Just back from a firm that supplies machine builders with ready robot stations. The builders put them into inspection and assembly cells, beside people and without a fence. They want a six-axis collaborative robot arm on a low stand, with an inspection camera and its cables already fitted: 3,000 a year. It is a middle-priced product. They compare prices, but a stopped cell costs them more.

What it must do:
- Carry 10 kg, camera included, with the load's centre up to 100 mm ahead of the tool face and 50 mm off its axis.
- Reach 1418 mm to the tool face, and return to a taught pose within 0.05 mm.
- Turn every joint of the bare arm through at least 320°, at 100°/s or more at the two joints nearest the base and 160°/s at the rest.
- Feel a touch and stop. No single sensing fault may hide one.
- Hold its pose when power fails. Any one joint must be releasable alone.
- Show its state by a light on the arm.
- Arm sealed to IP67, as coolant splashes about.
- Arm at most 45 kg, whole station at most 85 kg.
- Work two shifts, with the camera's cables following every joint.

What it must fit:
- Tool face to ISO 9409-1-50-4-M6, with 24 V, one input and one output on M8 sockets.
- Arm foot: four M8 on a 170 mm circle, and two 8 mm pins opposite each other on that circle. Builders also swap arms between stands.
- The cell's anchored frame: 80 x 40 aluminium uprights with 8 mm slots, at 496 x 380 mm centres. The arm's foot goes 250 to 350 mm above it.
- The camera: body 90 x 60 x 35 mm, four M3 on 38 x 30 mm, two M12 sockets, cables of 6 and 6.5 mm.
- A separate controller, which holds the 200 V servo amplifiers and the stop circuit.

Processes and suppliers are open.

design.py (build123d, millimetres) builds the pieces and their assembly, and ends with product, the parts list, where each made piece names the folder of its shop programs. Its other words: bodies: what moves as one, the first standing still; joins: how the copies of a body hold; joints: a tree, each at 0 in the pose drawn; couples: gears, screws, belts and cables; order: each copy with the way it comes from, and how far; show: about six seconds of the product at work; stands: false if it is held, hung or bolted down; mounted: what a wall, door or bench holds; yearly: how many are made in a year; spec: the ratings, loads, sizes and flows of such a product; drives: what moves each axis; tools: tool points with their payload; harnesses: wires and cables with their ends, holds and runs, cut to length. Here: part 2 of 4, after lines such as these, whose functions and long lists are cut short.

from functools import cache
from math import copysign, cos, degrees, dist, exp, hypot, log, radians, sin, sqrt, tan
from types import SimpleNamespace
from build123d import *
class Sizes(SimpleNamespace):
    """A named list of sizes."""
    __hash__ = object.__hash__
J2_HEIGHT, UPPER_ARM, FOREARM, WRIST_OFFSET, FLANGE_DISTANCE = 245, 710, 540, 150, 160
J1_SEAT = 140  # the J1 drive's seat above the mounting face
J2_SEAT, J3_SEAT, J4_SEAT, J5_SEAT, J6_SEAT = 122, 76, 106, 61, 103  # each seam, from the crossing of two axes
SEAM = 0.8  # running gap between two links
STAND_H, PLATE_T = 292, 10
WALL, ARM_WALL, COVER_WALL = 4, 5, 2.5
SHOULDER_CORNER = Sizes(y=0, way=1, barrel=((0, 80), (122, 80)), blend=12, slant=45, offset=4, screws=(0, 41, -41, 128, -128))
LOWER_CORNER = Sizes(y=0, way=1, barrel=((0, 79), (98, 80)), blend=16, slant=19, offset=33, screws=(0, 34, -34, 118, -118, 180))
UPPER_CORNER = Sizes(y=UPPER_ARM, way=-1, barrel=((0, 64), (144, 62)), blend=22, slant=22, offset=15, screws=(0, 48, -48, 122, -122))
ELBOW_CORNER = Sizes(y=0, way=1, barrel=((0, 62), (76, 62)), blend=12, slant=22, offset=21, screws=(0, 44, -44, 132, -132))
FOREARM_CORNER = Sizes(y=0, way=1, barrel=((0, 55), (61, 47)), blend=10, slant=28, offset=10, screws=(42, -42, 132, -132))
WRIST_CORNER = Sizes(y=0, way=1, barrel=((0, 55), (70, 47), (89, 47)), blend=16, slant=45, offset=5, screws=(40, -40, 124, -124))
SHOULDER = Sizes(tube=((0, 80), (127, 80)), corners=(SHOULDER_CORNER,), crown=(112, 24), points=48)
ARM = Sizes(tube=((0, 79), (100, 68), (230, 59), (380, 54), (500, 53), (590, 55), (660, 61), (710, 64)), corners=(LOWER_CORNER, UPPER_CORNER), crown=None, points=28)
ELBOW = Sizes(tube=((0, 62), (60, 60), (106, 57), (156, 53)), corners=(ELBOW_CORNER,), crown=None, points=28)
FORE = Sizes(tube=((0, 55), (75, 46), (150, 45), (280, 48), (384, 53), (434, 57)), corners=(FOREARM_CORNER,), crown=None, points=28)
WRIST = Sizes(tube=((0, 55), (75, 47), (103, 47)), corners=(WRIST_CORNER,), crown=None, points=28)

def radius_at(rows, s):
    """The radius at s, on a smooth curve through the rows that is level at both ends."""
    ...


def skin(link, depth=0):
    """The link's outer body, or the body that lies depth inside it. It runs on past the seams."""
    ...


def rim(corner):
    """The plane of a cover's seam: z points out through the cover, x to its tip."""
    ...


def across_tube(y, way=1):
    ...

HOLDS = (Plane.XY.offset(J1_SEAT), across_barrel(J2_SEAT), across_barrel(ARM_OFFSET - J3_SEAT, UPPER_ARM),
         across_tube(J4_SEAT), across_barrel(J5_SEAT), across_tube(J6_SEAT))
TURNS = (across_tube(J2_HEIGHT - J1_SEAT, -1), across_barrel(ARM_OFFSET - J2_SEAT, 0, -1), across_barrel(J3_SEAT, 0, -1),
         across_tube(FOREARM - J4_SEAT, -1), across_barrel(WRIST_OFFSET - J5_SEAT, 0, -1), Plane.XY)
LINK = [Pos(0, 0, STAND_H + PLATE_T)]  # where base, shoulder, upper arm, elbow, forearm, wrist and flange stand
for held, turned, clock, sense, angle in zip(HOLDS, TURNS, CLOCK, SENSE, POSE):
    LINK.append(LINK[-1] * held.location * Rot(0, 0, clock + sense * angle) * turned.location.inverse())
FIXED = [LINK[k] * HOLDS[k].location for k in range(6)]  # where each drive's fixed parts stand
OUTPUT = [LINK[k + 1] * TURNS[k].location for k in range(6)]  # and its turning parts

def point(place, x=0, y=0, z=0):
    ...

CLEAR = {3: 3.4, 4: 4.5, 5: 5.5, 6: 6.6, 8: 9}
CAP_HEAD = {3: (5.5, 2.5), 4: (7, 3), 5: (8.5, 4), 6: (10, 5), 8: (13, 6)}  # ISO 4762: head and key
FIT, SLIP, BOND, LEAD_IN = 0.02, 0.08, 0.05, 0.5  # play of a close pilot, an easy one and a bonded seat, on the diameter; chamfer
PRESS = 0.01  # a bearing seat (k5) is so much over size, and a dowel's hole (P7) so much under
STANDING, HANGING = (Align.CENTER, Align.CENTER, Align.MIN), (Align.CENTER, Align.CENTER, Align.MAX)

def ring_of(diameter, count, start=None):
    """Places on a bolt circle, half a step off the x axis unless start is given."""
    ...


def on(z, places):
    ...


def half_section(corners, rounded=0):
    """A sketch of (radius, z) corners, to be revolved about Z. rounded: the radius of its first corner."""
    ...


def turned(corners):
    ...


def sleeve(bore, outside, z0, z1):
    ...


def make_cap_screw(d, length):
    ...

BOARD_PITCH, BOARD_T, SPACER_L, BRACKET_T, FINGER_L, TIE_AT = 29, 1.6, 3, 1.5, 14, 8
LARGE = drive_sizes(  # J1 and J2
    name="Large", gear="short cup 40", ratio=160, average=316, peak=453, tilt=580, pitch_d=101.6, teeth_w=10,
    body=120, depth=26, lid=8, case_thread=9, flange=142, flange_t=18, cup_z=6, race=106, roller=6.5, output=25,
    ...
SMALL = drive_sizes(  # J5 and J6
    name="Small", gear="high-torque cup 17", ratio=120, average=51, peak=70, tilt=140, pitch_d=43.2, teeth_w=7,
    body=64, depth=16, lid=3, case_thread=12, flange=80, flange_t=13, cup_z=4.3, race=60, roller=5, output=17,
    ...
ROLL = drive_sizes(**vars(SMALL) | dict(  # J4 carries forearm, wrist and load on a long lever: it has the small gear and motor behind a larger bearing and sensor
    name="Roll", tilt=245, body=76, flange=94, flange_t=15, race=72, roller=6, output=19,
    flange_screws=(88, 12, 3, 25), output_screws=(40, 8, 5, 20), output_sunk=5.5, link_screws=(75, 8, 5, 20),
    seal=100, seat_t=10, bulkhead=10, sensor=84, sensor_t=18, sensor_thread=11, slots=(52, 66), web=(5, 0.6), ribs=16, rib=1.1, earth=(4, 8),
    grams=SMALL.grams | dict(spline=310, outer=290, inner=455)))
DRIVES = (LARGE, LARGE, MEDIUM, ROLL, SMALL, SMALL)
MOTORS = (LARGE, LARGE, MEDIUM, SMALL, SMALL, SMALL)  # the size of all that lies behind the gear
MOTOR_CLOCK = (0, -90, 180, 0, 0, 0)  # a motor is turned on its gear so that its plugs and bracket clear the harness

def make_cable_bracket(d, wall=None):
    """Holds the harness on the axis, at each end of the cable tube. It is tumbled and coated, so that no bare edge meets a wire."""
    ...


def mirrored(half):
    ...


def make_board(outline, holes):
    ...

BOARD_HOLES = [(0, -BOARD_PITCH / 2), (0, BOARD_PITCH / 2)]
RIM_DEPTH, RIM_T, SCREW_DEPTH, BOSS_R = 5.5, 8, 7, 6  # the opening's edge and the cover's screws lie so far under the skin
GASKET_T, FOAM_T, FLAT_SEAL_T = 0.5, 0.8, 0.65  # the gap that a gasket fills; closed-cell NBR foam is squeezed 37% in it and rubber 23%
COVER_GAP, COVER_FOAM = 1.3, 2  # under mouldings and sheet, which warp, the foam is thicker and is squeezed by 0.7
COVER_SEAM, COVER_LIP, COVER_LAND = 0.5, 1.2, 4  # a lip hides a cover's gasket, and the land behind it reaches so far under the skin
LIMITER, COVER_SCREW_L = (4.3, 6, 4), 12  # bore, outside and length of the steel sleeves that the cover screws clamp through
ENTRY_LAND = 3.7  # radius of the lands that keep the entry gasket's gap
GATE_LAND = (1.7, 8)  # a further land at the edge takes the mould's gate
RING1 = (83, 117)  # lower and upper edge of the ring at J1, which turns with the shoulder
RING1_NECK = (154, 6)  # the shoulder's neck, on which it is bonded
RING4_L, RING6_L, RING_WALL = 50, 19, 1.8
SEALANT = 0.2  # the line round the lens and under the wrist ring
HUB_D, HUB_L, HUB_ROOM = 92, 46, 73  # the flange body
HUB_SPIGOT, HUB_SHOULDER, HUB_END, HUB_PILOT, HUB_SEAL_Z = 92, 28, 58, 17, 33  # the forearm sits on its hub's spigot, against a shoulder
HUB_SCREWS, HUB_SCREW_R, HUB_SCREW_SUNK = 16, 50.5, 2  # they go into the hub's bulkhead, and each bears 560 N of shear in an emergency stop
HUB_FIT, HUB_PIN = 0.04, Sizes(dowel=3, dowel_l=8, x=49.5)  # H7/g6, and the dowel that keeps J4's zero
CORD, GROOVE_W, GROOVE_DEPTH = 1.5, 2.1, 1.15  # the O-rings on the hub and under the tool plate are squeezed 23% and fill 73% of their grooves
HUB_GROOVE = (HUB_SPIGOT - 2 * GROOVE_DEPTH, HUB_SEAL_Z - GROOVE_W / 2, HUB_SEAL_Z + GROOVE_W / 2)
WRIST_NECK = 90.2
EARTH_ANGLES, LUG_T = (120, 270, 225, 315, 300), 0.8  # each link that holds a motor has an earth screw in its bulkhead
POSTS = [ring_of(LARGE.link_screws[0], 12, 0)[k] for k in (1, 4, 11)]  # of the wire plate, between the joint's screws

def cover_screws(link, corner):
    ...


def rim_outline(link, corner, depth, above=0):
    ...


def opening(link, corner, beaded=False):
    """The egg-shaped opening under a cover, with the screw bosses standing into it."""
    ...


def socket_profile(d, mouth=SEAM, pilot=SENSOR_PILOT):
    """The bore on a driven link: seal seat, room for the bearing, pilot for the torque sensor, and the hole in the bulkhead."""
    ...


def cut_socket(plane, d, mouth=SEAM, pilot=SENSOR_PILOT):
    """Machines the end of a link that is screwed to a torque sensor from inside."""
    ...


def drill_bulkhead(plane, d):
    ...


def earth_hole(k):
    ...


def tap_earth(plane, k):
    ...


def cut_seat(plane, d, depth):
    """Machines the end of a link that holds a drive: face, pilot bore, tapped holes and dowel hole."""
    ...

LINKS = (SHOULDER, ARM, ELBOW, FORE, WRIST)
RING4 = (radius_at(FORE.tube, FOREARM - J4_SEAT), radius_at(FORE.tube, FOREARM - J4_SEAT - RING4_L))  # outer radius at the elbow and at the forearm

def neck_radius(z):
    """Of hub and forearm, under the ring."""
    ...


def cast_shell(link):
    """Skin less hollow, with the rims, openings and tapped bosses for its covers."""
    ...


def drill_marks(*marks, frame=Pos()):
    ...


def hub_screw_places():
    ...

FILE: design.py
def make_forearm():
    with BuildPart() as arm:
        add(cast_shell(FORE))
        add(TURNS[3] * turned([(0, -150), (70, -150), (70, HUB_SHOULDER), (HUB_SPIGOT / 2, HUB_SHOULDER, 2 * LEAD_IN), (HUB_SPIGOT / 2, HUB_END + 1), (0, HUB_END + 1)]), mode=Mode.SUBTRACT)
        with Locations(TURNS[3]), Locations((HUB_PIN.x, 0, HUB_SHOULDER)):
            Cylinder(HUB_PIN.dowel / 2, HUB_PIN.dowel_l / 2 + 1, align=STANDING, mode=Mode.SUBTRACT)
        with Locations(TURNS[3]), Locations(*hub_screw_places()):  # the screws into the hub lie under the ring
            add(turned([(0, -8), (CLEAR[5] / 2, -8), (CLEAR[5] / 2, CLEAR[5] / 2 - 5.6), (5.6 + HUB_SCREW_SUNK, HUB_SCREW_SUNK), (0, HUB_SCREW_SUNK)]), mode=Mode.SUBTRACT)
        cut_seat(HOLDS[4], SMALL, SMALL.seat_t + 1)
        drill_marks((3, 1), (4, 0))
    return arm.part


def make_wrist_housing():
    with BuildPart() as housing:
        add(cast_shell(WRIST))
        cut_socket(TURNS[4], SMALL)
        tap_earth(TURNS[4], 4)
        cut_seat(HOLDS[5], SMALL, SMALL.seat_t + 1)
        add(HOLDS[5] * sleeve(WRIST_NECK, 100, -RING6_L, 1), mode=Mode.SUBTRACT)
        drill_marks((4, 1))
    return housing.part


def hub_profile():
    spigot, bore = (HUB_SPIGOT - HUB_FIT) / 2, ROLL.sensor / 2 + 0.5
    return [(bore, HUB_END, LEAD_IN), (spigot, HUB_END, 1), (spigot, HUB_SHOULDER), (neck_radius(HUB_SHOULDER), HUB_SHOULDER, 0.3), (neck_radius(SEAM), SEAM, LEAD_IN),
            *socket_profile(ROLL, pilot=HUB_PILOT), (bore, ROLL.back)]


def make_forearm_hub():
    with BuildPart() as hub:
        revolve(half_section(hub_profile()), Axis.Z)
        drill_bulkhead(Plane.XY, ROLL)
        tap_earth(Plane.XY, 3)
        add(sleeve(HUB_GROOVE[0], HUB_SPIGOT, *HUB_GROOVE[1:]), mode=Mode.SUBTRACT)
        with Locations(*hub_screw_places()):
            Hole(2.5, 20)
        with Locations((HUB_PIN.x, 0, HUB_SHOULDER)):
            Hole((HUB_PIN.dowel - PRESS) / 2, HUB_PIN.dowel_l / 2 + 1)
    return hub.part


TOOL_FACE = FLANGE_DISTANCE - J6_SEAT
TOOL_SCREWS, TOOL_THREADS = (82.5, 8, 3, 10), (50, 4, 6, 14)
TOOL_PILOT, TOOL_RECESS, TOOL_STEP, TOOL_DOWEL = 63, 31.5, 6, 6  # ISO 9409-1-50-4-M6
TOOL_THREAD_L, TOOL_DOWEL_L = 9, 7  # blind, so that no water passes them
TOOL_SPIGOT, TOOL_UNDERSIDE, PLUG_ROOM, SOCKET_NECK = HUB_L - 3.5, HUB_L - 2, (40, HUB_L + 3), 8.5
TOOL_SOCKETS = [Rot(0, 0, angle) * Pos(HUB_D / 2 - 1, 0, 39) * Rot(0, 90, 0) for angle in (-90, 90)]


def flange_profile():
    outside, groove, floor = (HUB_D - SLIP) / 2, HUB_ROOM / 2 + GROOVE_W, HUB_L - GROOVE_DEPTH
    return [(HUB_ROOM / 2, floor, 0.3), (groove, floor), (groove, HUB_L, 0.2), (outside, HUB_L, LEAD_IN), (outside, SEAM, LEAD_IN), *socket_profile(SMALL), (HUB_ROOM / 2, SMALL.back)]


def make_flange_body():
    with BuildPart() as body:
        revolve(half_section(flange_profile()), Axis.Z)
        drill_bulkhead(Plane.XY, SMALL)
        with on(HUB_L, ring_of(*TOOL_SCREWS[:2])):
            Hole(TOOL_SCREWS[2] / 2, 10)
        with Locations((TOOL_SCREWS[0] / 2, 0, HUB_L)):
            Hole((SMALL.dowel - PRESS) / 2, SMALL.dowel_l / 2 + 1)
        with Locations(*TOOL_SOCKETS):  # M8 x 0.5, spot-faced
            CounterBoreHole(4, 5.5, 0.01, 10)
        drill_marks((5, 1))
    return body.part


def tool_plate_profile():
    step, spigot, pilot = TOOL_FACE - TOOL_STEP, (HUB_ROOM - SLIP) / 2, (TOOL_PILOT - FIT) / 2
    return [(0, step), (TOOL_RECESS / 2, step), (TOOL_RECESS / 2, TOOL_FACE, LEAD_IN), (pilot, TOOL_FACE, LEAD_IN), (pilot, step), (HUB_D / 2, step, 1),
            (HUB_D / 2, HUB_L, 0.3), (spigot, HUB_L), (spigot, TOOL_SPIGOT, 0.3), (spigot - 3, TOOL_SPIGOT), (spigot - 3, TOOL_UNDERSIDE),
            (PLUG_ROOM[0] / 2, TOOL_UNDERSIDE), (PLUG_ROOM[0] / 2, PLUG_ROOM[1]), (0, PLUG_ROOM[1])]


def make_tool_plate():
    with BuildPart() as plate:
        revolve(half_section(tool_plate_profile()), Axis.Z)
        with on(TOOL_FACE - TOOL_STEP, ring_of(*TOOL_SCREWS[:2])):
            CounterBoreHole(CLEAR[3] / 2, 3, 3.2)
        with on(TOOL_FACE, ring_of(*TOOL_THREADS[:2])):
            Hole(TOOL_THREADS[2] / 2, TOOL_THREAD_L)
        with Locations((TOOL_THREADS[0] / 2, 0, TOOL_FACE)):
            Hole(TOOL_DOWEL / 2, TOOL_DOWEL_L)
        with Locations((TOOL_SCREWS[0] / 2, 0, HUB_L)):
            Hole(SMALL.dowel / 2)
    return plate.part


def make_o_ring(bore):
    with BuildPart() as ring:
        Torus((bore + CORD) / 2, CORD / 2)
    return ring.part


def make_tool_socket():
    return turned([(0, -SOCKET_NECK), (4, -SOCKET_NECK), (4, 0), (5, 0), (5, 6, 0.5), (3.5, 6), (3.5, 2), (2.7, 2), (2.7, 5), (0, 5)])


# ---------------------------------------------------------------- base and stand
BASE_D, FOOT_H, NECK_D, BASE_BOLTS, BOLT_SEAT, BOLT_POCKET = 190, 24, 143, (170, 4, 8, 35), 22, 16
BASE_PIN_ANGLE = 67.5
BASE_PIN = Sizes(dowel=8, dowel_l=16, places=ring_of(BASE_BOLTS[0], 2, BASE_PIN_ANGLE))  # locate the arm on its stand
BASE_PIN_DEPTH, BASE_SLOT = BASE_PIN.dowel_l / 2 + 1, (9, BASE_PIN.dowel + 2 * FIT)  # one dowel stands in a hole (H7), the other in a slot that points at it
BASE_HOLLOW = [(76, 0), (74, 32), (67, 70), (65, 108), (61, 121)]
LID_D, LID_T, LID_SEAT, LID_EAR, LID_HEAD, LID_SCREWS = 158, 2, 2.2, 12, 6.72, ring_of(BASE_BOLTS[0], 4, 0)
LID_RECESS = LID_SEAT + COVER_GAP
ENTRY = Plane((-95, 0, 33), x_dir=(0, -1, 0), z_dir=(-1, 0, 0))  # the face that carries the cable entry block
ENTRY_W, ENTRY_H, ENTRY_L, ENTRY_HOLE, ENTRY_FLANGE, ENTRY_WALL = 88, 50, 35, 32, 4, 3
ENTRY_BODY, ENTRY_END, ENTRY_WINDOW = (70, 46), 4.5, 29  # the window passes the sockets' nuts
ENTRY_RIB, ENTRY_THREAD = 2.5, 6  # ribs in the corners keep the socket plate's threads blind, so that no water passes them
ENTRY_SCREWS = [(x, y) for x in (-39, 39) for y in (-19, 19)]
SOCKET_PITCH, SOCKET_THREAD, SOCKET_FLAT = 31, 20, 9.2  # a flat on the neck keeps a socket from turning
ENTRY_SOCKETS = [(-SOCKET_PITCH / 2, 0), (SOCKET_PITCH / 2, 0)]
SOCKET_PLATE, SOCKET_PLATE_T, SOCKET_PLATE_LAND = (67, 43), 2.5, 3
SOCKET_PLATE_SCREWS = [(x, y) for x in (-28, 28) for y in (-16, 16)]
POWER_PINS, SIGNAL_PINS = [(0, 0), *ring_of(6, 6), *ring_of(12, 12)], [(0, 0), *ring_of(6, 5), *ring_of(12, 11)]  # unlike inserts: neither plug goes into the other socket
PAD_TOP = ENTRY.origin.Z + ENTRY_H / 2 + 1
EARTH_AT = (-86, -27, PAD_TOP)
PROFILE, PROFILE_R, SLOT, SLOT_LIP, CORE_D = 40, 3, 8.2, 4.3, 6.8  # framing profile, slot 8: the rails are 40 x 40, the posts 80 x 40
POST_CELLS, POST_VOID = 2, [(13, 5.5), (7, 11.5), (7, 17)]  # squares in a post, and a quarter of the chamber in its middle
FRAME_X, FRAME_Y, RAIL_Z = (-360, 136), (-216, 164), (PROFILE / 2, STAND_H - PROFILE / 2)  # the middles of posts and rails
PLATE_SIZE, PLATE_CENTRE = (FRAME_X[1] - FRAME_X[0] + 2 * PROFILE, FRAME_Y[1] - FRAME_Y[0] + PROFILE), (sum(FRAME_X) / 2, sum(FRAME_Y) / 2)
CONDUIT_HOLE = (-236, -38, 120)
PANEL_T, PANEL_IN_SLOT, RAIL_THREAD = 6, 9, 20  # the panels bear the conduit's loop
LONG = Sizes(name="Long", length=FRAME_X[1] - FRAME_X[0] - 2 * PROFILE, sides=[Pos(sum(FRAME_X) / 2, y) for y in FRAME_Y], screws=(-168, 0, 168))
SHORT = Sizes(name="Short", length=FRAME_Y[1] - FRAME_Y[0] - PROFILE, sides=[Pos(x + copysign(PROFILE / 2, x), sum(FRAME_Y) / 2) * Rot(0, 0, 90) for x in FRAME_X], screws=(-132, 132))
SLOT_NUTS = [side * Pos(x, 0) for wall in (LONG, SHORT) for side in wall.sides for x in wall.screws]
PLATE_SCREWS = [tuple(point(place)[:2]) for place in SLOT_NUTS]


def base_casting(stock=0):
    """The flared base; stock lies on the faces that are machined, with draft."""
    foot, neck, top = BASE_D / 2, NECK_D / 2, J1_SEAT + stock
    with BuildPart() as base:
        with BuildSketch(Plane.XZ):
            with BuildLine():
                flare = ThreePointArc((foot - 4, FOOT_H), (78.5, 52), (neck + 2.5, RING1[0]))
                Polyline(flare @ 1, (neck + stock, RING1[0] + stock), (neck + stock * 0.55, top), (0, top), (0, -stock), (foot + stock / 30, -stock), (foot - 0.75, FOOT_H - 1.5), (foot - 2, FOOT_H), flare @ 0)
            make_face()
        revolve(axis=Axis.Z)
        with BuildSketch(Plane.XY.offset(-stock)):  # pad for the cable entry
            with Locations((ENTRY.origin.X - 2.5, 0)):
                Rectangle(45, ENTRY_W + 4 + stock / 20, align=(Align.MIN, Align.CENTER))
        extrude(amount=PAD_TOP + stock, taper=1.5)
        revolve(half_section([(0, -stock), (BASE_HOLLOW[0][0], -stock), *BASE_HOLLOW[1:], (LARGE.body / 2 - 1, 123), (LARGE.body / 2 - 2, top), (0, top)]), Axis.Z, mode=Mode.SUBTRACT)
        with on(BOLT_SEAT, ring_of(*BASE_BOLTS[:2])):
            Cone(BOLT_POCKET / 2, BOLT_POCKET / 2 + 1.5, 58, align=STANDING, mode=Mode.SUBTRACT)
    return base.part


def make_base():
    with BuildPart() as base:
        add(base_casting())
        split(bisect_by=ENTRY, keep=Keep.BOTTOM)
        cut_seat(HOLDS[0], LARGE, 20)
        Cylinder(LID_D / 2, LID_RECESS, align=STANDING, mode=Mode.SUBTRACT)
        with BuildSketch():
            for x, y in LID_SCREWS:
                SlotCenterPoint((0.9 * x, 0.9 * y), (x, y), LID_EAR)
        extrude(amount=LID_SEAT, mode=Mode.SUBTRACT)
        with on(LID_SEAT, LID_SCREWS):
            Hole(1.5, 8)
        with on(0, ring_of(*BASE_BOLTS[:2])):
            Cylinder(CLEAR[8] / 2, BOLT_SEAT, align=STANDING, mode=Mode.SUBTRACT)
        with BuildSketch():
            with Locations(BASE_PIN.places[0]):
                Circle(BASE_PIN.dowel / 2)
            with Locations(BASE_PIN.places[1]):
                SlotOverall(*BASE_SLOT, rotation=BASE_PIN_ANGLE)
        extrude(amount=BASE_PIN_DEPTH, mode=Mode.SUBTRACT)
        with Locations(EARTH_AT):
            Hole(2, 10)
        with Locations(ENTRY):
            Hole(ENTRY_HOLE / 2, 30)
            with on(0, ENTRY_SCREWS):
                Hole(2, 11)
        drill_marks((0, 0))
    return base.part


def make_base_lid():
    with BuildPart() as lid:
        with BuildSketch():
            Circle(LID_D / 2 - 0.4)
            for place in LID_SCREWS[:2]:
                SlotCenterPoint((0, 0), place, LID_EAR - 0.8)
        extrude(amount=LID_T)
        with Locations(Rot(180, 0, 0)), on(0, LID_SCREWS):
            CounterSinkHole(CLEAR[3] / 2, LID_HEAD / 2, counter_sink_angle=90)
    return lid.part


def make_lid_gasket():
    return sleeve(LID_D - 9, LID_D - 0.4, 0, COVER_FOAM)


def screw_corners(screws, land):
    """The corners round four screws, which a gasket or a pocket leaves free."""
    with BuildSketch() as corners:
        with Locations(*[(x + copysign(5, x), y + copysign(5, y)) for x, y in screws]):
            RectangleRounded(2 * land + 10.4, 2 * land + 10.4, land)
    return corners.sketch


def entry_window():
    with BuildPart() as window:
        with BuildSketch(Plane.XY.offset(ENTRY_L)):
            SlotCenterToCenter(SOCKET_PITCH, ENTRY_WINDOW)
        extrude(amount=-ENTRY_END, taper=-2)
    return window.part

def make_entry_block(tapped=True):
    floor = ENTRY_L - ENTRY_END
    with BuildPart() as block:
        with BuildSketch():
            RectangleRounded(ENTRY_W, ENTRY_H, 4)
        extrude(amount=ENTRY_FLANGE, taper=3)
        with BuildSketch():
            RectangleRounded(*ENTRY_BODY, 6)
        extrude(amount=ENTRY_L, taper=1.5)
        fillet(block.edges().group_by(Axis.Z)[-1], 0.5)
        for z in (0, floor):
            lean = z * tan(radians(1.7))
            with BuildSketch(Plane.XY.offset(z)) as pocket:
                Rectangle(*[size - 2 * (ENTRY_WALL + lean) for size in ENTRY_BODY])
                add(screw_corners(SOCKET_PLATE_SCREWS, ENTRY_RIB + lean), mode=Mode.SUBTRACT)
                fillet([corner for axis in (Axis.X, Axis.Y) for end in (0, -1) for corner in pocket.vertices().group_by(axis)[end]], 2.5 - lean)
        loft(mode=Mode.SUBTRACT)
        fillet(block.edges().filter_by_position(Axis.Z, floor - 0.1, floor + 0.1), 0.8)
        add(entry_window(), mode=Mode.SUBTRACT)
        with on(-GASKET_T, ENTRY_SCREWS):
            Cone(ENTRY_LAND - 0.1, ENTRY_LAND, GASKET_T, align=STANDING)
            Cone(2.6, 2.3, ENTRY_FLANGE + GASKET_T, align=STANDING, mode=Mode.SUBTRACT)
        with GridLocations(ENTRY_W - GATE_LAND[0], 0, 2, 1):
            Box(*GATE_LAND, GASKET_T, align=HANGING)
        with on(ENTRY_L, SOCKET_PLATE_SCREWS):
            Cone(SOCKET_PLATE_LAND, SOCKET_PLATE_LAND - 0.1, GASKET_T, align=STANDING)
            if tapped:
                Hole(1.5, ENTRY_THREAD)
    return block.part


def make_entry_gasket():
    with BuildPart() as gasket:
        with BuildSketch():
            RectangleRounded(ENTRY_W - 4, ENTRY_H, 4)
            Circle(ENTRY_HOLE / 2 + 2, mode=Mode.SUBTRACT)
            add(screw_corners(ENTRY_SCREWS, ENTRY_LAND), mode=Mode.SUBTRACT)
        extrude(amount=FOAM_T)
    return gasket.part


def make_socket_plate_gasket():
    with BuildPart() as gasket:
        with BuildSketch():
            RectangleRounded(*SOCKET_PLATE, 4.5)
            SlotCenterToCenter(SOCKET_PITCH, ENTRY_WINDOW, mode=Mode.SUBTRACT)
            add(screw_corners(SOCKET_PLATE_SCREWS, SOCKET_PLATE_LAND), mode=Mode.SUBTRACT)
        extrude(amount=FOAM_T)
    return gasket.part


def socket_neck(play=0):
    with BuildSketch() as neck:
        Circle(SOCKET_THREAD / 2 + play)
        split(bisect_by=Plane.XZ.offset(-SOCKET_FLAT - play))
    return neck.sketch


def make_socket_plate():
    hole = socket_neck(0.1)
    with BuildPart() as plate:
        with BuildSketch():
            RectangleRounded(*SOCKET_PLATE, 4.5)
            with Locations(*ENTRY_SOCKETS):
                add(hole, mode=Mode.SUBTRACT)
            with Locations(*SOCKET_PLATE_SCREWS):
                Circle(CLEAR[3] / 2, mode=Mode.SUBTRACT)
        extrude(amount=SOCKET_PLATE_T)
    return plate.part


def make_base_socket(pins):
    with BuildPart() as socket:  # M24 panel socket with an M20 x 1.5 neck
        revolve(half_section([(0, 0), (11, 0), (11, 10), (12, 10), (12, 22, 0.6), (9.5, 22), (9.5, 10), (0, 10)]), Axis.Z)
        extrude(socket_neck(), -9)
        with BuildSketch():
            RegularPolygon(12.5, 6, major_radius=False, rotation=30)
        extrude(amount=5)
        with on(10, pins):
            Cylinder(0.5, 7, align=STANDING)
    return socket.part


def make_nut(d, across, tall, insert=0):
    with BuildPart() as nut:
        with BuildSketch():
            RegularPolygon(across / 2, 6, major_radius=False, rotation=30)
            Circle(d / 2, mode=Mode.SUBTRACT)
        extrude(amount=tall)
        if insert:
            revolve(half_section([(d / 2, tall), (across / 2 - 0.2, tall), (across / 2 - 0.2, tall + insert, 0.4), (d / 2, tall + insert)]), Axis.Z)
    return nut.part


def make_stand_plate():
    with BuildPart() as plate:
        with BuildSketch():
            with Locations(PLATE_CENTRE):
                RectangleRounded(*PLATE_SIZE, PROFILE_R)
            with Locations(CONDUIT_HOLE[:2]):
                Circle(CONDUIT_HOLE[2] / 2, mode=Mode.SUBTRACT)
            with Locations(*PLATE_SCREWS):
                Circle(CLEAR[8] / 2, mode=Mode.SUBTRACT)
            with Locations(*ring_of(*BASE_BOLTS[:2])):
                Circle(BASE_BOLTS[2] / 2, mode=Mode.SUBTRACT)
            with Locations(*BASE_PIN.places):
                Circle((BASE_PIN.dowel - PRESS) / 2, mode=Mode.SUBTRACT)
        extrude(amount=PLATE_T)
    return plate.part


def framing(cells=1):
    """The section of a profile that is so many squares wide."""
    half = [(SLOT / 2, 0), (SLOT / 2, SLOT_LIP), (10, SLOT_LIP), (10, 7.2), (5, 12.2)]
    slot = mirrored([(-depth, u) for u, depth in half])
    with BuildSketch() as section:
        RectangleRounded(cells * PROFILE, PROFILE, PROFILE_R)
        with PolarLocations(cells * PROFILE / 2, 2):
            Polygon(*slot, align=None, mode=Mode.SUBTRACT)
        with GridLocations(PROFILE, 0, cells, 1):
            Circle(CORE_D / 2, mode=Mode.SUBTRACT)
            with PolarLocations(PROFILE / 2, 2, 90):
                Polygon(*slot, align=None, mode=Mode.SUBTRACT)
        if cells > 1:
            Polygon(*mirrored(POST_VOID + [(-x, y) for x, y in POST_VOID[::-1]]), align=None, mode=Mode.SUBTRACT)
    return section.sketch


# For the key to the frame screws
KEY_HOLES = [Pos(side * PROFILE / 2, 0, z) * Rot(0, 0, angle) * Pos(PROFILE / 2, 0) * Rot(0, 90, 0) for side, angle in ((1, 0), (1, 90), (-1, 180)) for z in RAIL_Z]
KEY_HOLE_D, KEY_HOLE_L = 6.5, 32


def make_stand_post():
    with BuildPart() as post:
        extrude(framing(POST_CELLS), STAND_H)
        with Locations(*KEY_HOLES):
            Hole(KEY_HOLE_D / 2, KEY_HOLE_L)
    return post.part


def make_rail(wall):
    with BuildPart() as rail:
        extrude(Plane.YZ * framing(), wall.length / 2, both=True)
        with Locations(*rail_ends(wall)):
            Hole(4, RAIL_THREAD)
    return rail.part


def rail_ends(wall, beyond=0):
    return [Rot(0, angle, 0) * Pos(0, 0, wall.length / 2 + beyond) for angle in (90, -90)]


def panel_outline(wall, margin):
    with BuildSketch() as outline:
        Rectangle(wall.length + 2 * margin, STAND_H - 2 * PROFILE + 2 * margin)
    return outline.sketch


def make_panel(wall):
    with BuildPart() as panel:
        extrude(panel_outline(wall, PANEL_IN_SLOT), PANEL_T)
    return panel.part


def make_edging(wall):
    with BuildPart() as edging:
        extrude(Pos(0, 0, PANEL_T / 2) * (panel_outline(wall, PANEL_IN_SLOT + 3.2) - panel_outline(wall, -4)), SLOT / 2, both=True)
        add(make_panel(wall), mode=Mode.SUBTRACT)
    return edging.part


def make_slot_nut():
    with BuildPart() as nut:
        Box(20, 13.4, 6, align=HANGING)
        Box(20, SLOT - 0.3, 3, align=STANDING)
        Hole(4)
    return nut.part


def make_socket_screw(profile, key, top):
    with BuildPart() as screw:
        revolve(half_section(profile), Axis.Z)
        with BuildSketch(Plane.XY.offset(top)):
            RegularPolygon(key / 2, 6, major_radius=False)
        extrude(amount=-0.6 * key, mode=Mode.SUBTRACT)
    return screw.part


def make_plate_screw():
    return make_socket_screw([(0, -20), (4, -20, 0.6), (4, 0), (7, 0), (7, 0.7), (6.3, 1.8), (4.8, 3.4), (3.2, 4.4), (0, 4.4)], 5, 4.4)


def make_hub_screw():
    return make_socket_screw([(0, -12), (2.5, -12, 0.5), (2.5, -3.1), (5.6, 0), (0, 0)], 3, 0)


def make_lid_screw():
    return make_socket_screw([(0, -8), (1.5, -8, 0.3), (1.5, 1.5 - LID_HEAD / 2), (LID_HEAD / 2, 0), (0, 0)], 2, 0)


def make_cover_screw():
    return make_socket_screw([(0, -COVER_SCREW_L), (2, -COVER_SCREW_L, 0.4), (2, 0), (3.5, 0), (3.5, 2.8, 0.3), (0, 2.8)], 3, 2.8)


def make_lamp_screw():
    return make_socket_screw([(0, -9.5), (1.45, -8), (1.45, 0), (2.8, 0), (2.8, 2.2, 0.8), (0, 2.2)], 2, 2.2)


# ---------------------------------------------------------------- covers, rings and lamp
COVERS = {"Shoulder": (SHOULDER, SHOULDER_CORNER), "Lower arm": (ARM, LOWER_CORNER), "Upper arm": (ARM, UPPER_CORNER),
          "Elbow": (ELBOW, ELBOW_CORNER), "Forearm": (FORE, FOREARM_CORNER), "Wrist": (WRIST, WRIST_CORNER)}
LENS_X, LENS_L, LENS_W, LAMP_X, LAMP_Z = -20, 54, 11, -14, 54
LAMP_BOARD = [(18, -19), (18, 19), (-18, 19), (-18, -19)]


def dome(link, corner, depth, z):
    """What lies of the skin, or of a body under it, above z in the cover's own frame."""
    return (rim(corner).location.inverse() * skin(link, depth)).split(Plane.XY.offset(z), Keep.TOP)


def lens_prism(gap):
    with BuildPart() as prism:
        with BuildSketch(Plane.XY.offset(45)), Locations((LENS_X, 0)):
            SlotOverall(LENS_L - 2 * gap, LENS_W - 2 * gap)
        extrude(amount=50, taper=-1)
    return prism.part


@cache
def heel(link, corner):
    """Where a cover's edge lies opposite its tip."""
    return cover_outside(link, corner).bounding_box().min.X


def drafted(outline, z0, z1, apex):
    """A prism whose flanks lean toward a far point on the z axis."""
    return Solid.make_loft([Pos(0, 0, z) * outline.scale(1 - z / apex, (0, 0, 0)) for z in (z0, z1)])


@cache
def cover_room(link, corner):
    """The hollow of a cover, which leaves a boss round each screw and a wider rim behind the gate; and the rebate for the gasket."""
    mouth = rim_outline(link, corner, COVER_LAND, COVER_GAP).face().outer_wire()
    with BuildPart() as hollow:
        add(dome(link, corner, COVER_WALL, COVER_SEAM - 1))
        add(drafted(mouth, -2, 110, 3000), mode=Mode.INTERSECT)  # the wall thickens toward the land
        with on(-1, cover_screws(link, corner)):
            Cone(BOSS_R, BOSS_R + 1, 80, align=STANDING, mode=Mode.SUBTRACT)
        with Locations((heel(link, corner) - 16, 0, -1)):
            Cone(20, 21, 80, align=STANDING, mode=Mode.SUBTRACT)
        if link is SHOULDER:  # posts for the lamp board
            with Locations((LAMP_X, 0)), on(LAMP_Z, BOARD_HOLES):
                add(turned([(1.25, 0), (3, 0), (3.3, 30), (0, 30), (0, 16), (1.1, 16)]), mode=Mode.SUBTRACT)
        add(drafted(rim_outline(link, corner, COVER_LIP, COVER_GAP).face().outer_wire(), -1, COVER_GAP, 1000))
    return hollow.part


@cache
def cover_outside(link, corner):
    """A cover before it is hollowed, with the wells for its screws."""
    seat, floor = (LIMITER[1] + BOND) / 2, LIMITER[2]
    with BuildPart() as cover:
        add(dome(link, corner, 0, COVER_SEAM))
        with on(0, cover_screws(link, corner)):
            add(turned([(0, COVER_GAP), (seat, COVER_GAP), (seat + 0.05, floor), (3.8, floor), (4.8, 80), (0, 80)]), mode=Mode.SUBTRACT)
    return cover.part


def make_cover(link, corner):
    with BuildPart() as cover:
        add(cover_outside(link, corner))
        add(cover_room(link, corner), mode=Mode.SUBTRACT)
        if link is SHOULDER:
            add(lens_prism(0), mode=Mode.SUBTRACT)
    return cover.part


def make_gasket(link, corner):
    """It lies inside the cover's lip, and its eyes hold it on the limiters."""
    with BuildPart() as gasket:
        with BuildSketch():
            add(rim_outline(link, corner, COVER_LIP + 0.2, COVER_GAP))
            add(opening(link, corner), mode=Mode.SUBTRACT)
            with Locations(*cover_screws(link, corner)):
                Circle(LIMITER[1] / 2, mode=Mode.SUBTRACT)
        extrude(amount=COVER_FOAM)
    return gasket.part


def make_lamp_lens():
    with BuildPart() as lens:
        add(dome(SHOULDER, SHOULDER_CORNER, 0, 40))
        add(lens_prism(SEALANT), mode=Mode.INTERSECT)
        add(dome(SHOULDER, SHOULDER_CORNER, COVER_WALL, 40), mode=Mode.SUBTRACT)
    return lens.part


def make_lamp_board():
    return make_board(LAMP_BOARD, BOARD_HOLES)


BASE_RING, SHOULDER_ON_RING = (RING1[0] + SEAM, RING1[1] - SEALANT), HOLDS[0].location * TURNS[0].location.inverse()


def make_base_ring(marked=True):
    (low, high), bore, seat = BASE_RING, NECK_D / 2 + SEAM, RING1_NECK[0] / 2 + BOND
    with BuildPart() as ring:
        with BuildSketch(Plane.XZ):
            with BuildLine():
                outer = ThreePointArc((75.5, low), (78.2, sum(RING1) / 2), (79.6, high))
                inner = ThreePointArc((73.7, low + 2.2), (76, sum(RING1) / 2), (seat, high - RING1_NECK[1] - 0.5))
                Polyline(outer @ 1, (seat + 0.1, high), inner @ 1)
                Polyline(outer @ 0, (bore, low), (bore + 0.05, low + 2.2), inner @ 0)
            make_face()
        revolve(axis=Axis.Z)
        if marked:
            drill_marks((0, 1), frame=SHOULDER_ON_RING)
    return ring.part


def make_elbow_ring_half():
    wide, narrow = RING4
    with BuildPart() as half:  # in two halves, which go on over the hub's screws
        revolve(half_section([(wide - RING_WALL - 0.06, SEAM), (wide - 0.06, SEAM), (narrow, RING4_L - 0.1), (narrow - RING_WALL, RING4_L - 0.1)]), Axis.Z, 180)
    return half.part


WRIST_ON_RING = HOLDS[5].offset(-RING6_L).location.inverse()


def make_wrist_ring(drilled=True):
    bore = WRIST_NECK / 2 + 0.05
    with BuildPart() as ring:
        add(turned([(bore + 0.2, SEALANT), (bore + RING_WALL + 0.1, SEALANT), (bore + RING_WALL - 0.1, RING6_L), (bore, RING6_L)]))
        if drilled:
            drill_marks((5, 0), frame=WRIST_ON_RING)
            with Locations(*pip_holes()):
                Cylinder(PIP_HOLE / 2, 2 * PIP_REACH, mode=Mode.SUBTRACT)
    return ring.part


# ---------------------------------------------------------------- under the lower arm cover (x across the arm, y along it)
POST_L, WIRE_PLATE_T, CABLE_WINDOW, GROMMET_BORE = 60, 3, 28, 22  # the window passes the harness's plugs
WIRE_PLATE = [(-26, -47), (36, -47), (53, -32), (53, 33), (37, 42), (37, 72), (26, 82), (-14, 82), (-36, 70), (-38, 40), (-53, 10), (-53, -21)]
CAP = [(20, -47), (20, 29), (-15, 29), (-19, 40), (-39, 40), (-54, 10), (-54, -22), (-28, -47)]
CAP_H, CAP_WALL, CAP_SCREWS, CAP_EXIT = 34, 2, [(25, -38), (25, 20)], -29
TIE_SLOTS = [(38, -18), (46, -18), (-33, 60), (-24, 60)]
CELL_D, CELL_L, CELLS, CELL_Y = 17, 45, (-1.5, 16.5), 35
CAGE_T, CAGE_Y, CAGE_FOOT, CAGE_TAB = 1, (46, 68), 10, 14
CELL_PAD, CAGE_H = (30, 20, 3), CELL_D + 2  # the cage presses the cells down through a foam pad, squeezed by a third
CAGE_SIDES = (CELLS[0] - CELL_D / 2 - 0.5, CELLS[1] + CELL_D / 2 + 0.5)
CAGE_SCREWS = [(x, y) for x in (CAGE_SIDES[0] - 6, CAGE_SIDES[1] + 6) for y in (CAGE_Y[0] + 5, CAGE_Y[1] - 5)]


def make_post(d, length):
    with BuildPart() as post:  # hexagon standoff, male and female
        with BuildSketch():
            RegularPolygon(CAP_HEAD[d][0] / 2, 6, major_radius=False)
        extrude(amount=length)
        Cylinder(d / 2, d + 3, align=HANGING)
        with Locations((0, 0, length)):
            Hole(d / 2, 2.5 * d)
    return post.part


def make_wire_plate():
    with BuildPart() as plate:
        with BuildSketch() as sketch:
            Polygon(*WIRE_PLATE, align=None)
            fillet(sketch.vertices(), 4)
            Circle(CABLE_WINDOW / 2, mode=Mode.SUBTRACT)
            with Locations(*POSTS):
                Circle(CLEAR[4] / 2, mode=Mode.SUBTRACT)
            with Locations(*CAP_SCREWS, *CAGE_SCREWS):
                Circle(1.5, mode=Mode.SUBTRACT)
            with Locations(*TIE_SLOTS):
                SlotOverall(6, 3, rotation=90, mode=Mode.SUBTRACT)
        extrude(amount=WIRE_PLATE_T)
    return plate.part


def cap_body(inset):
    """The cap's outside, or its hollow: rows of its outline, which draw in toward the crown."""
    with BuildSketch() as outline:
        Polygon(*CAP, align=None)
        for corner, r in zip(CAP, (12, 6, 4, 5, 6, 50, 30, 30)):
            fillet(outline.vertices().sort_by_distance((*corner, 0))[0], r)
        if inset:
            offset(amount=-inset)
    with BuildPart() as body:
        rows = [(0, 1), (CAP_H - 14, 0.96), (CAP_H - 5 - inset / 2, 0.88), (CAP_H - inset, 0.74 + inset / 100)]
        loft([Pos(0, 0, z) * scale(outline.sketch.face(), size, about=(-10, -6, 0), mode=Mode.PRIVATE).face() for z, size in rows], ruled=True)
    return body.part


def cap_exit():
    with BuildPart() as notch:
        with BuildSketch(), Locations((CAP_EXIT, CAP[3][1] - 1)):
            Rectangle(12, 8)
        extrude(amount=14, taper=3)
    return notch.part


def make_centre_cap():
    with BuildPart() as cap:
        add(cap_body(0))
        with BuildSketch():
            with Locations(*CAP_SCREWS), Locations((-5, 0)):
                SlotCenterToCenter(10, 8)
        extrude(amount=CAP_WALL, taper=2)
        with on(0, CAP_SCREWS):
            Hole(CLEAR[3] / 2, CAP_WALL)
        add([cap_body(CAP_WALL), cap_exit()], mode=Mode.SUBTRACT)
    return cap.part


def make_grommet():
    waist, flange = CABLE_WINDOW / 2, CABLE_WINDOW / 2 + 2
    return turned([(GROMMET_BORE / 2, 2, 1), (flange, 2, 1), (flange, 0), (waist, 0), (waist, -WIRE_PLATE_T), (flange, -WIRE_PLATE_T),
                   (flange, -WIRE_PLATE_T - 2, 1), (GROMMET_BORE / 2, -WIRE_PLATE_T - 2, 1)])


def make_cell_pad():
    with BuildPart() as pad:
        Box(*CELL_PAD, align=HANGING)
    return pad.part


def make_battery():
    return turned([(0, 0), (CELL_D / 2, 0, 0.8), (CELL_D / 2, CELL_L, 0.8), (0, CELL_L)])


def bent_strip(plane, middle, thickness, radius):
    """The section of a bent sheet, from the corners of its middle line."""
    with BuildSketch(plane) as sketch:
        with BuildLine():
            FilletPolyline(*middle, radius=radius + thickness / 2)
        trace(line_width=thickness)
    return sketch.sketch


def make_battery_cage():
    (left, right), half, top = CAGE_SIDES, CAGE_T / 2, CAGE_H + CAGE_T / 2
    end = CELL_Y + CELL_L + 0.5 + half
    with BuildPart() as cage:
        extrude(bent_strip(Plane.XZ.offset(-sum(CAGE_Y) / 2), [(left - CAGE_FOOT, half), (left - half, half), (left - half, top), (right + half, top), (right + half, half),
                                                               (right + CAGE_FOOT, half)], CAGE_T, CAGE_T), (CAGE_Y[1] - CAGE_Y[0]) / 2, both=True)
        extrude(bent_strip(Plane.YZ.offset((left + right) / 2), [(CAGE_Y[1], top), (end, top), (end, top - 9)], CAGE_T, CAGE_T), CAGE_TAB / 2, both=True)
        with on(0, CAGE_SCREWS):
            Hole(CLEAR[3] / 2)
    return cage.part


# ---------------------------------------------------------------- camera and dress pack
ADAPTER_D, ADAPTER_T, ADAPTER_WELL = 110, 14, 7.5
GUARD_T, GUARD_W, GUARD_H, GUARD_TIP, GUARD_L, GUARD_R = 2.5, 126, 122, 106, 97, 8
MOUNT_D, MOUNT_T, MOUNT_BOSS, MOUNT_H = 96, 12, 62, 27
MOUNT_SCREWS = [(x, y) for x in (-14, 14) for y in (-38, 38)]
CAMERA_SCREWS = [(x, y) for x in (-19, 19) for y in (-15, 15)]
CAMERA_BODY, CAMERA_LIGHT = (90, 60, 35), (66, 92, 35)
CAMERA_SOCKETS, PLUG_TURN = [(-55, y, 17) for y in (-15, 15)], 150  # the plugs are angled, and turned so far about their sockets
# The collar lies round the flange and clears it. Two jaws reach back and grip the wrist ring, so that the holder stays on the side away from the forearm:
# the conduit follows J5 only, and the loops of the camera's cables take J6
COLLAR_Z, COLLAR_ANGLE, COLLAR_W, COLLAR_T, COLLAR_GAP = 9, -85, 14, 2.4, 0.8
COLLAR_BORE, COLLAR_DRAFT, COLLAR_JAW = 46.755, 0.6, (22, 60)  # the bore's radius follows the ring's taper; a jaw's reach from the collar's middle, and its angle
# Two pips on each jaw lie in holes of the ring, so that the collar can neither turn nor slide off
PIP_HOLE, PIP_PLAY, PIP_H, PIP_PITCH, PIP_Z, PIP_REACH = 5, 0.1, 1.5, 32, -16, 4
COLLAR_RAIL, COLLAR_LUG, COLLAR_SCREW_AT = (51.2, 9.6), (3.5, 56.5), 52.8  # the rail's radius and width; a lug's thickness and top
NUT_WAY = 5.7  # takes the head of an M3 screw, or keeps its nut from turning
BOOM_FOOT, BOOM_WAIST, BOOM_L, BOOM_W, BOOM_T, BOOM_WALL, BOOM_WEB = (53, 21), 92, 153, 9, 13, 2.2, 3.6  # the collar's arm; it is one piece with its half of the collar
BOOM_RIBS, BOOM_PITCH, BOOM_HOLES = ((62, 20), (72, -12)), 12, 6  # place and lean of the ribs in its foot; the row of holes by which the holder is set
CONDUIT_D, CONDUIT_AT, BALL_R, BALL_NECK, BALL_TILT = 33, (BOOM_L - 2 * BOOM_PITCH, 34), 25.5, (39, 39), -11  # the neck's diameter and length
BALL_PIP = [(0, 24), (3.2, 24), (2.5, 27), (0, 27)]  # four of these on the ball lie in pockets of the holder, and keep its tilt and turn
HOLDER_T, HOLDER_W, HOLDER_MOUTH, HOLDER_GAP, HOLDER_PLAY = 3.5, 23, 46.5, 0.4, 0.2
HOLDER_FOOT, HOLDER_CREST, HOLDER_SCREW_AT = (11, 2.4), (3, 33, 9.6), 30  # the foot's length and wall; the crest's seat, top and width
STRAP_W, STRAP_T = 30, 1.5
# Where each strap lies on its link; the conduit's angle round it, distance and lean; the buckle's angle.
STRAPS = (Sizes(link=ARM, y=232, angle=-13, distance=95, lean=(12, -16), buckle=-88), Sizes(link=ARM, y=540, angle=-87, distance=74, lean=(20, -10), buckle=-118),
          Sizes(link=FORE, y=320, angle=221, distance=77, lean=(-40, 7), buckle=100), Sizes(link=FORE, y=134, angle=200, distance=65, lean=(12, -5), buckle=5))


def adapter_profile():
    pilot = (TOOL_RECESS - FIT) / 2
    return [(10, ADAPTER_T, LEAD_IN), (ADAPTER_D / 2, ADAPTER_T, 1), (ADAPTER_D / 2, 0, 1), (pilot, 0), (pilot, -4, LEAD_IN), (10, -4, LEAD_IN)]


def make_camera_adapter():
    with BuildPart() as adapter:
        revolve(half_section(adapter_profile()), Axis.Z)
        with on(ADAPTER_T, ring_of(*TOOL_THREADS[:2])):
            CounterBoreHole(CLEAR[6] / 2, 5.5, ADAPTER_WELL)
        with Locations((TOOL_THREADS[0] / 2, 0)):
            Hole((TOOL_DOWEL - PRESS) / 2)
        with on(0, MOUNT_SCREWS):
            Hole(2.5)
    return adapter.part


def guard_wall():
    """A side wall of the guard: x across, y up from its floor."""
    with BuildSketch() as wall:
        Polygon((GUARD_H / 2, 0), (GUARD_H / 2, 8), (GUARD_TIP / 2, GUARD_L), (-GUARD_TIP / 2, GUARD_L), (-GUARD_H / 2, 8), (-GUARD_H / 2, 0), align=None)
        fillet(wall.vertices().group_by(Axis.Y)[-1], GUARD_R)
    return wall.sketch


def make_camera_guard():
    side, half = (GUARD_W - GUARD_T) / 2, GUARD_T / 2
    with BuildPart() as guard:
        extrude(bent_strip(Plane.YZ, [(-side, GUARD_L), (-side, half), (side, half), (side, GUARD_L)], GUARD_T, GUARD_T), GUARD_H / 2, both=True)
        extrude(Plane.XZ * guard_wall(), GUARD_W, both=True, mode=Mode.INTERSECT)
        with on(0, MOUNT_SCREWS):
            Hole(CLEAR[5] / 2)
    return guard.part


def mount_profile():
    return [(16, MOUNT_H, LEAD_IN), (MOUNT_BOSS / 2, MOUNT_H, LEAD_IN), (MOUNT_BOSS / 2, MOUNT_T), (MOUNT_D / 2, MOUNT_T, 1), (MOUNT_D / 2, 0, LEAD_IN), (16, 0, LEAD_IN)]


def make_camera_mount():
    with BuildPart() as mount:
        revolve(half_section(mount_profile()), Axis.Z)
        with on(MOUNT_T, MOUNT_SCREWS):
            CounterBoreHole(CLEAR[5] / 2, 4.5, 5.5)
        with Locations(Rot(180, 0, 0)), on(0, CAMERA_SCREWS):
            CounterBoreHole(CLEAR[3] / 2, 3, 6)
    return mount.part


def make_camera():
    long, wide, tall = CAMERA_BODY
    with BuildPart() as camera:
        with BuildSketch():
            RectangleRounded(long, wide, 8)
        extrude(amount=tall)
        chamfer(camera.edges().group_by(Axis.Z)[-1], 2)
        with BuildSketch(Plane.YZ.offset(long / 2)), Locations((0, 21)):  # key panel
            RectangleRounded(38, 14, 3)
            with Locations((-13, 0), (13, 0)):
                Circle(3.5, mode=Mode.SUBTRACT)
            with GridLocations(3.2, 0, 5, 1):  # status lamps
                Circle(1, mode=Mode.SUBTRACT)
        extrude(amount=-1, mode=Mode.SUBTRACT)
        with Locations(*CAMERA_SOCKETS):  # M12
            Cylinder(6, 12, rotation=(0, 90, 0), align=STANDING)
        with on(0, CAMERA_SCREWS):
            Hole(1.5, 6)
    return camera.part


def make_camera_light():
    wide, long, tall = CAMERA_LIGHT
    with BuildPart() as light:
        for z, size in ((0, (wide - 4, CAMERA_BODY[1] - 4)), (16, (wide, long)), (tall - 6, (wide, long))):
            with BuildSketch(Plane.XY.offset(z)):
                RectangleRounded(*size, 10)
        loft(ruled=True)
        with Locations((0, 0, 4)), GridLocations(wide, 9, 2, 5):  # cooling ribs
            Box(7, 4, 17, align=STANDING, mode=Mode.SUBTRACT)
        with Locations((0, 0, tall - 6)):  # window over the lens
            Box(wide - 26, long - 36, 5.5, align=STANDING)
    return light.part


def make_camera_diffuser():
    wide, long, tall = CAMERA_LIGHT
    head = make_socket_screw([(0, 0), (2, 0), (2, 1.6, 0.3), (0, 1.6)], 2, 1.6)
    with BuildPart() as diffuser:
        with BuildSketch(Plane.XY.offset(tall - 6)):
            RectangleRounded(wide, long, 10)
        extrude(amount=6)
        chamfer(diffuser.edges().group_by(Axis.Z)[-1], 2)
        with Locations((0, 0, tall)):
            Box(wide - 26, long - 36, 12, mode=Mode.SUBTRACT)
            with GridLocations(wide - 15, long - 15, 2, 2):
                Hole(2.5, 2)
                add(Pos(0, 0, -2) * head)
    return diffuser.part


def collar_bore(z):
    return COLLAR_BORE + abs(z) * tan(radians(COLLAR_DRAFT))


def pip_places():
    """Where the pips stand on a jaw's bore; z is the way that the jaw shuts."""
    return [Pos(sqrt(collar_bore(PIP_Z) ** 2 - y ** 2), y, PIP_Z) * Rot(0, -90, 0) for y in (-PIP_PITCH / 2, PIP_PITCH / 2)]


def pip_holes():
    """The same places for both jaws, on the wrist ring."""
    return [Pos(0, 0, RING6_L + COLLAR_Z) * Rot(0, 0, COLLAR_ANGLE + turn) * place for turn in (0, 180) for place in pip_places()]


def collar_pips():
    radius, bore = (PIP_HOLE - PIP_PLAY) / 2, collar_bore(PIP_Z)
    draft = PIP_REACH * tan(radians(COLLAR_DRAFT))
    with BuildPart() as pips:
        with Locations(*pip_places()):
            Cone(radius + draft, radius - draft, 2 * PIP_REACH)
        add(sleeve(2 * (bore - PIP_H), 2 * bore + COLLAR_T, -COLLAR_JAW[0], 0), mode=Mode.INTERSECT)
        chamfer(pips.faces().filter_by(GeomType.CYLINDER).sort_by(Axis.X)[:2].edges(), 0.3)
    return pips.part


def screw_way(seat, y, length):
    """The hole and the open channel in which a clamp screw lies sunk, along +x."""
    with BuildPart() as way:
        with BuildSketch(Plane.YZ.offset(seat)), Locations((y + copysign(1.7, y), 0)):
            RectangleRounded(10, NUT_WAY, 1.5)
        extrude(amount=length, taper=-0.6)
        with Locations(Plane.YZ), Locations((y, 0)):
            Cone(CLEAR[3] / 2, CLEAR[3] / 2 + 0.05, seat, align=STANDING)
    return way.part


def collar_screw_ways(length=30):
    return [screw_way(COLLAR_LUG[0], side * COLLAR_SCREW_AT, length) for side in (-1, 1)]

def make_collar_cap():
    """Half the collar, on the +x side: a band with its jaw, and a rail that rises to a lug at each end."""
    (rail, rail_w), (lug, top), (jaw, jaw_angle), edge = COLLAR_RAIL, COLLAR_LUG, COLLAR_JAW, COLLAR_W / 2
    outside, ramp = COLLAR_BORE + COLLAR_T, ring_of(2 * rail, 1, 62)[0]
    with BuildPart() as cap:
        with BuildSketch():
            with BuildLine():
                crown = ThreePointArc(ramp, (rail, 0), (ramp[0], -ramp[1]))
                Polyline(crown @ 0, *mirrored([(lug, top), (-lug, top)]), crown @ 1)
            make_face()
        extrude(amount=rail_w / 2, dir=(0, 0, 1), taper=3)
        Cone(outside, outside - 0.2, edge, align=STANDING)
        mirror(about=Plane.XY)
        revolve(Rot(0, 0, -jaw_angle / 2) * half_section([(40, 0), (outside + 1.2, 0), (outside, -jaw, 0.6), (40, -jaw)]), Axis.Z, jaw_angle)
        revolve(half_section([(0, edge), *[(collar_bore(z), z) for z in (edge, 0, -jaw)], (0, -jaw)]), Axis.Z, mode=Mode.SUBTRACT)
        add(collar_pips())
        with BuildSketch(Plane.XZ):
            Polygon(*mirrored([(-2 * rail, -edge), (COLLAR_GAP / 2 + 0.1, -edge), (COLLAR_GAP / 2, -0.5)]), align=None)
        extrude(amount=2 * rail, both=True, mode=Mode.SUBTRACT)
        add(collar_screw_ways(), mode=Mode.SUBTRACT)
    return cap.part


def make_collar_arm():
    (foot, half), side = BOOM_FOOT, BOOM_W / 2
    holes = [(BOOM_L - (k + 0.5) * BOOM_PITCH, 0) for k in range(BOOM_HOLES)]
    with BuildPart() as arm:
        with BuildSketch() as outline:  # flares out to its foot on the rail
            with BuildLine():
                flare = TangentArc((BOOM_WAIST, side), (foot, half), tangent=(-1, 0))
                Polyline(flare @ 1, (foot - 12, half), (foot - 12, 0))
                Polyline(flare @ 0, (BOOM_L, side), (BOOM_L, 0))
                mirror(about=Plane.XZ)
            make_face()
            fillet(outline.vertices().group_by(Axis.X)[-1].filter_by(lambda corner: abs(corner.Y) > 1), 3)
        with BuildSketch(mode=Mode.PRIVATE) as pockets:
            add(outline.sketch)
            offset(amount=-BOOM_WALL)
            Circle(COLLAR_RAIL[0] + 0.3, mode=Mode.SUBTRACT)
            with Locations(*[Location((x, 0), lean) for x, lean in BOOM_RIBS], *[(x - BOOM_PITCH / 2, 0) for x, _ in holes]):
                Rectangle(BOOM_WALL, 2 * half, mode=Mode.SUBTRACT)
        extrude(outline.sketch, BOOM_T / 2, (0, 0, 1), taper=1)
        extrude(Pos(0, 0, BOOM_T / 2) * pockets.sketch, (BOOM_T - BOOM_WEB) / 2, (0, 0, -1), taper=1, mode=Mode.SUBTRACT)
        mirror(about=Plane.XY)
        Hole(COLLAR_BORE + 1)
        with Locations(*holes):
            Hole(CLEAR[3] / 2)
        add(make_collar_cap())
    return arm.part


HOLDER_PIN = Pos(BOOM_PITCH / 2, -CONDUIT_AT[1], (BOOM_T + HOLDER_PLAY) / 2 + HOLDER_FOOT[1])  # the seat of the screw through a holder's foot


def ball_pip(angle):
    return Rot(0, 0, angle) * Rot(0, 90, 0) * turned(BALL_PIP)


def holder_cores():
    """The room for the ball, the pockets for its pips at either tilt, and the way for the arm through the foot."""
    with BuildPart() as way:
        with BuildSketch(Plane.YZ.offset(HOLDER_FOOT[0])), Locations((-CONDUIT_AT[1], 0)):
            Rectangle(BOOM_W + HOLDER_PLAY, BOOM_T + HOLDER_PLAY / 2)
        extrude(amount=-HOLDER_FOOT[0], taper=-0.6)
    pockets = [ball_pip(0), *[Rot(side * BALL_TILT, 0, 0) * ball_pip(angle) for side in (-1, 1) for angle in (90, 270)]]
    return Sphere(BALL_R, rotation=(0, 0, 180), mode=Mode.PRIVATE), *pockets, way.part


def make_holder_half(drilled=True):
    """Half the smooth ring that clips round the conduit's ball. Its foot slides onto the arm, and a screw sunk in its crest draws it shut."""
    outside, (length, wall), (seat, top, width) = BALL_R + HOLDER_T, HOLDER_FOOT, HOLDER_CREST
    with BuildPart() as half:
        Sphere(outside, rotation=(0, 0, 180))
        revolve(half_section(mirrored([(HOLDER_MOUTH / 2, HOLDER_W / 2), (outside + 1, HOLDER_W / 2 - 1.5)])), Axis.Z, mode=Mode.INTERSECT)
        with BuildSketch(Plane.YZ), Locations((-CONDUIT_AT[1] - BOOM_W / 2 - wall - 0.2, 0)):
            RectangleRounded(BOOM_W + wall + HOLDER_T + 1, 2 * HOLDER_PIN.position.Z + 0.1, 1.5, align=(Align.MIN, Align.CENTER))
        extrude(amount=length, taper=0.6)
        for x, y in ((0, top), (seat, top - 0.2), (17, 22.5)):
            with BuildSketch(Plane.YZ.offset(x)), Locations((y, 0)):
                RectangleRounded(10, width - x / 40, 1.2, align=(Align.MAX, Align.CENTER))
        loft(ruled=True)
        add([*holder_cores(), screw_way(seat, HOLDER_SCREW_AT, outside)], mode=Mode.SUBTRACT)
        split(bisect_by=Plane.YZ.offset(HOLDER_GAP / 2))
        if drilled:
            with Locations(HOLDER_PIN):
                Hole(CLEAR[3] / 2)
    return half.part


def make_conduit_ball():
    """The ribs that catch in the corrugation aren't drawn"""
    neck, length = BALL_NECK
    with BuildPart() as ball:
        Sphere(BALL_R, rotation=(0, 0, 45))
        Hole(neck / 2 - 1)
        add(turned(mirrored([(CONDUIT_D / 2, length / 2), (neck / 2, length / 2)])))
        add([ball_pip(angle) for angle in range(0, 360, 90)])
    return ball.part


def strap_place(s):
    """A strap's frame: z along the link, x toward the conduit."""
    return LINK[LINKS.index(s.link) + 1] * across_tube(s.y).location * Rot(0, 0, s.angle)


def strap_eye(s):
    return Pos(s.distance, 0) * Rot(*s.lean, 0)


def make_strap(s):
    low, r, high = (radius_at(s.link.tube, s.y + side * STRAP_W / 2) for side in (-1, 0, 1))
    loop = CONDUIT_D / 2 + STRAP_T
    with BuildPart() as strap:
        with BuildSketch(Plane(strap_eye(s))):
            with Locations((-s.distance / 2, 0)):
                SlotCenterToCenter(s.distance, 2 * loop)
                Rectangle(s.distance, CONDUIT_D - 1, mode=Mode.SUBTRACT)
            Circle(loop - 0.1)
            Circle(CONDUIT_D / 2, mode=Mode.SUBTRACT)
        extrude(amount=STRAP_W / 2, both=True)
        Cone(low + STRAP_T, high + STRAP_T, STRAP_W)
        with BuildSketch(Plane.YZ.rotated((0, 0, s.buckle - s.angle)).offset(r - 1)):
            RectangleRounded(16, STRAP_W + 8, 4)
            Rectangle(8, STRAP_W + 1, mode=Mode.SUBTRACT)
        extrude(amount=6)
        Cone(3 * low - 2 * r, 3 * high - 2 * r, 3 * STRAP_W, mode=Mode.SUBTRACT)
    return strap.part


# ---------------------------------------------------------------- places
MOTOR_AT = [place * Rot(0, 0, angle) for place, angle in zip(FIXED, MOTOR_CLOCK)]


def of(d, sizes=DRIVES):
    return [k for k in range(6) if sizes[k] is d]


def fixed(d, piece, *places):
    """Copies on the fixed side of each gear of that size; behind() gives those of its motor, and driven() those on its output."""
    return [FIXED[k] * place * piece for k in of(d) for place in places or [Pos()]]


def behind(d, piece, *places, sizes=MOTORS):
    return [MOTOR_AT[k] * place * piece for k in of(d, sizes) for place in places or [Pos()]]


def driven(d, piece, *places):
    return [OUTPUT[k] * place * piece for k in of(d) for place in places or [Pos()]]


def spread(frame, piece, places):
    return [frame * place * piece for place in places]


def up(z, places):
    return [Pos(x, y, z) for x, y in places]


def down(z, places):
    return [Pos(x, y, z) * Rot(180, 0, 0) for x, y in places]


def earth_screws(d):
    return [OUTPUT[k] * place * make_cap_screw(*d.earth) for k in of(d) if k < 5 for place in up(d.back + LUG_T, earth_hole(k))]


# Standoffs move the rear and front ties away from each drive. The spans between them are 191, 191, 296, 229, 152 and 172 long,
# and twist 940, 940, 910, 830, 1180 and 1310 degrees a metre at the ends of the travel
SHORT_POST, MIDDLE_POST, LONG_POST, FOREARM_POST = 25, 55, 70, 100
LIFTS = ((0, SHORT_POST), (0, SHORT_POST), (LONG_POST, LONG_POST), (0, FOREARM_POST), (0, SHORT_POST), (MIDDLE_POST, 0))
BRACKET_POSTS = {SHORT_POST: "Short bracket post", MIDDLE_POST: "Middle bracket post", LONG_POST: "Long bracket post", FOREARM_POST: "Forearm bracket post"}
BRACKET_SEATS = [(MOTOR_AT[k] * Pos(0, 0, d.end) * Rot(180, 0, 0), OUTPUT[k] * Pos(0, 0, d.face)) for k, d in enumerate(DRIVES)]
BRACKET_ENDS, PLUG_ENDS = [(k, side) for k in range(6) for side in (0, 1)], ((2, 0), (4, 0))


def bracket_place(k, side):
    return BRACKET_SEATS[k][side] * Pos(0, 0, LIFTS[k][side])


def plain_ends(d):
    return [(k, side) for side in (0, 1) for k in of(d, MOTORS) if (k, side) not in PLUG_ENDS]


def cable_brackets(d):
    return spread(Pos(), make_cable_bracket(d), [bracket_place(*end) for end in plain_ends(d)])


def bracket_posts(length):
    return spread(Pos(), make_post(3, length), [BRACKET_SEATS[k][side] * place for k, side in BRACKET_ENDS if LIFTS[k][side] == length for place in up(0, DRIVES[k].bracket_holes)])


def on_covers(piece, z):
    return [COVER_AT[name] * place * piece for name in COVERS for place in up(z, cover_screws(*COVERS[name]))]


def rails(wall):
    return [side * Pos(0, 0, z) for side in wall.sides for z in RAIL_Z]


def panels(wall):
    return [side * Pos(0, PANEL_T / 2, STAND_H / 2) * Rot(90, 0, 0) for side in wall.sides]


COVER_AT = {name: LINK[LINKS.index(link) + 1] * rim(corner).location for name, (link, corner) in COVERS.items()}
LAMP_AT = COVER_AT["Shoulder"] * Pos(LAMP_X, 0, LAMP_Z - BOARD_T)
ENTRY_AT = LINK[0] * ENTRY.location * Pos(0, 0, GASKET_T)
SOCKET_PLATE_AT = ENTRY_AT * Pos(0, 0, ENTRY_L + GASKET_T)
SOCKETS_AT = [SOCKET_PLATE_AT * place for place in up(SOCKET_PLATE_T + GASKET_T, ENTRY_SOCKETS)]
WIRE_PLATE_AT = OUTPUT[1] * Pos(0, 0, LARGE.back + POST_L + WIRE_PLATE_T)  # its outer face
BOARD_AT = [OUTPUT[k] * Pos(-d.board_x, 0, d.face + SPACER_L) for k, d in enumerate(DRIVES)]
TOOL_BOARD_AT = OUTPUT[5] * Rot(0, 0, 180) * Pos(-SMALL.board_x, 0, SMALL.face + BRACKET_T + SPACER_L)
ADAPTER_AT = OUTPUT[5] * Pos(0, 0, TOOL_FACE)
MOUNT_AT = ADAPTER_AT * Pos(0, 0, ADAPTER_T + GUARD_T)
CAMERA_AT = MOUNT_AT * Pos(0, 0, MOUNT_H)
COLLAR_AT = FIXED[5] * Rot(0, 0, COLLAR_ANGLE) * Pos(0, 0, COLLAR_Z)
HOLDER_AT = COLLAR_AT * Pos(*CONDUIT_AT)
BALL_AT = HOLDER_AT * Rot(BALL_TILT, 0, 0)
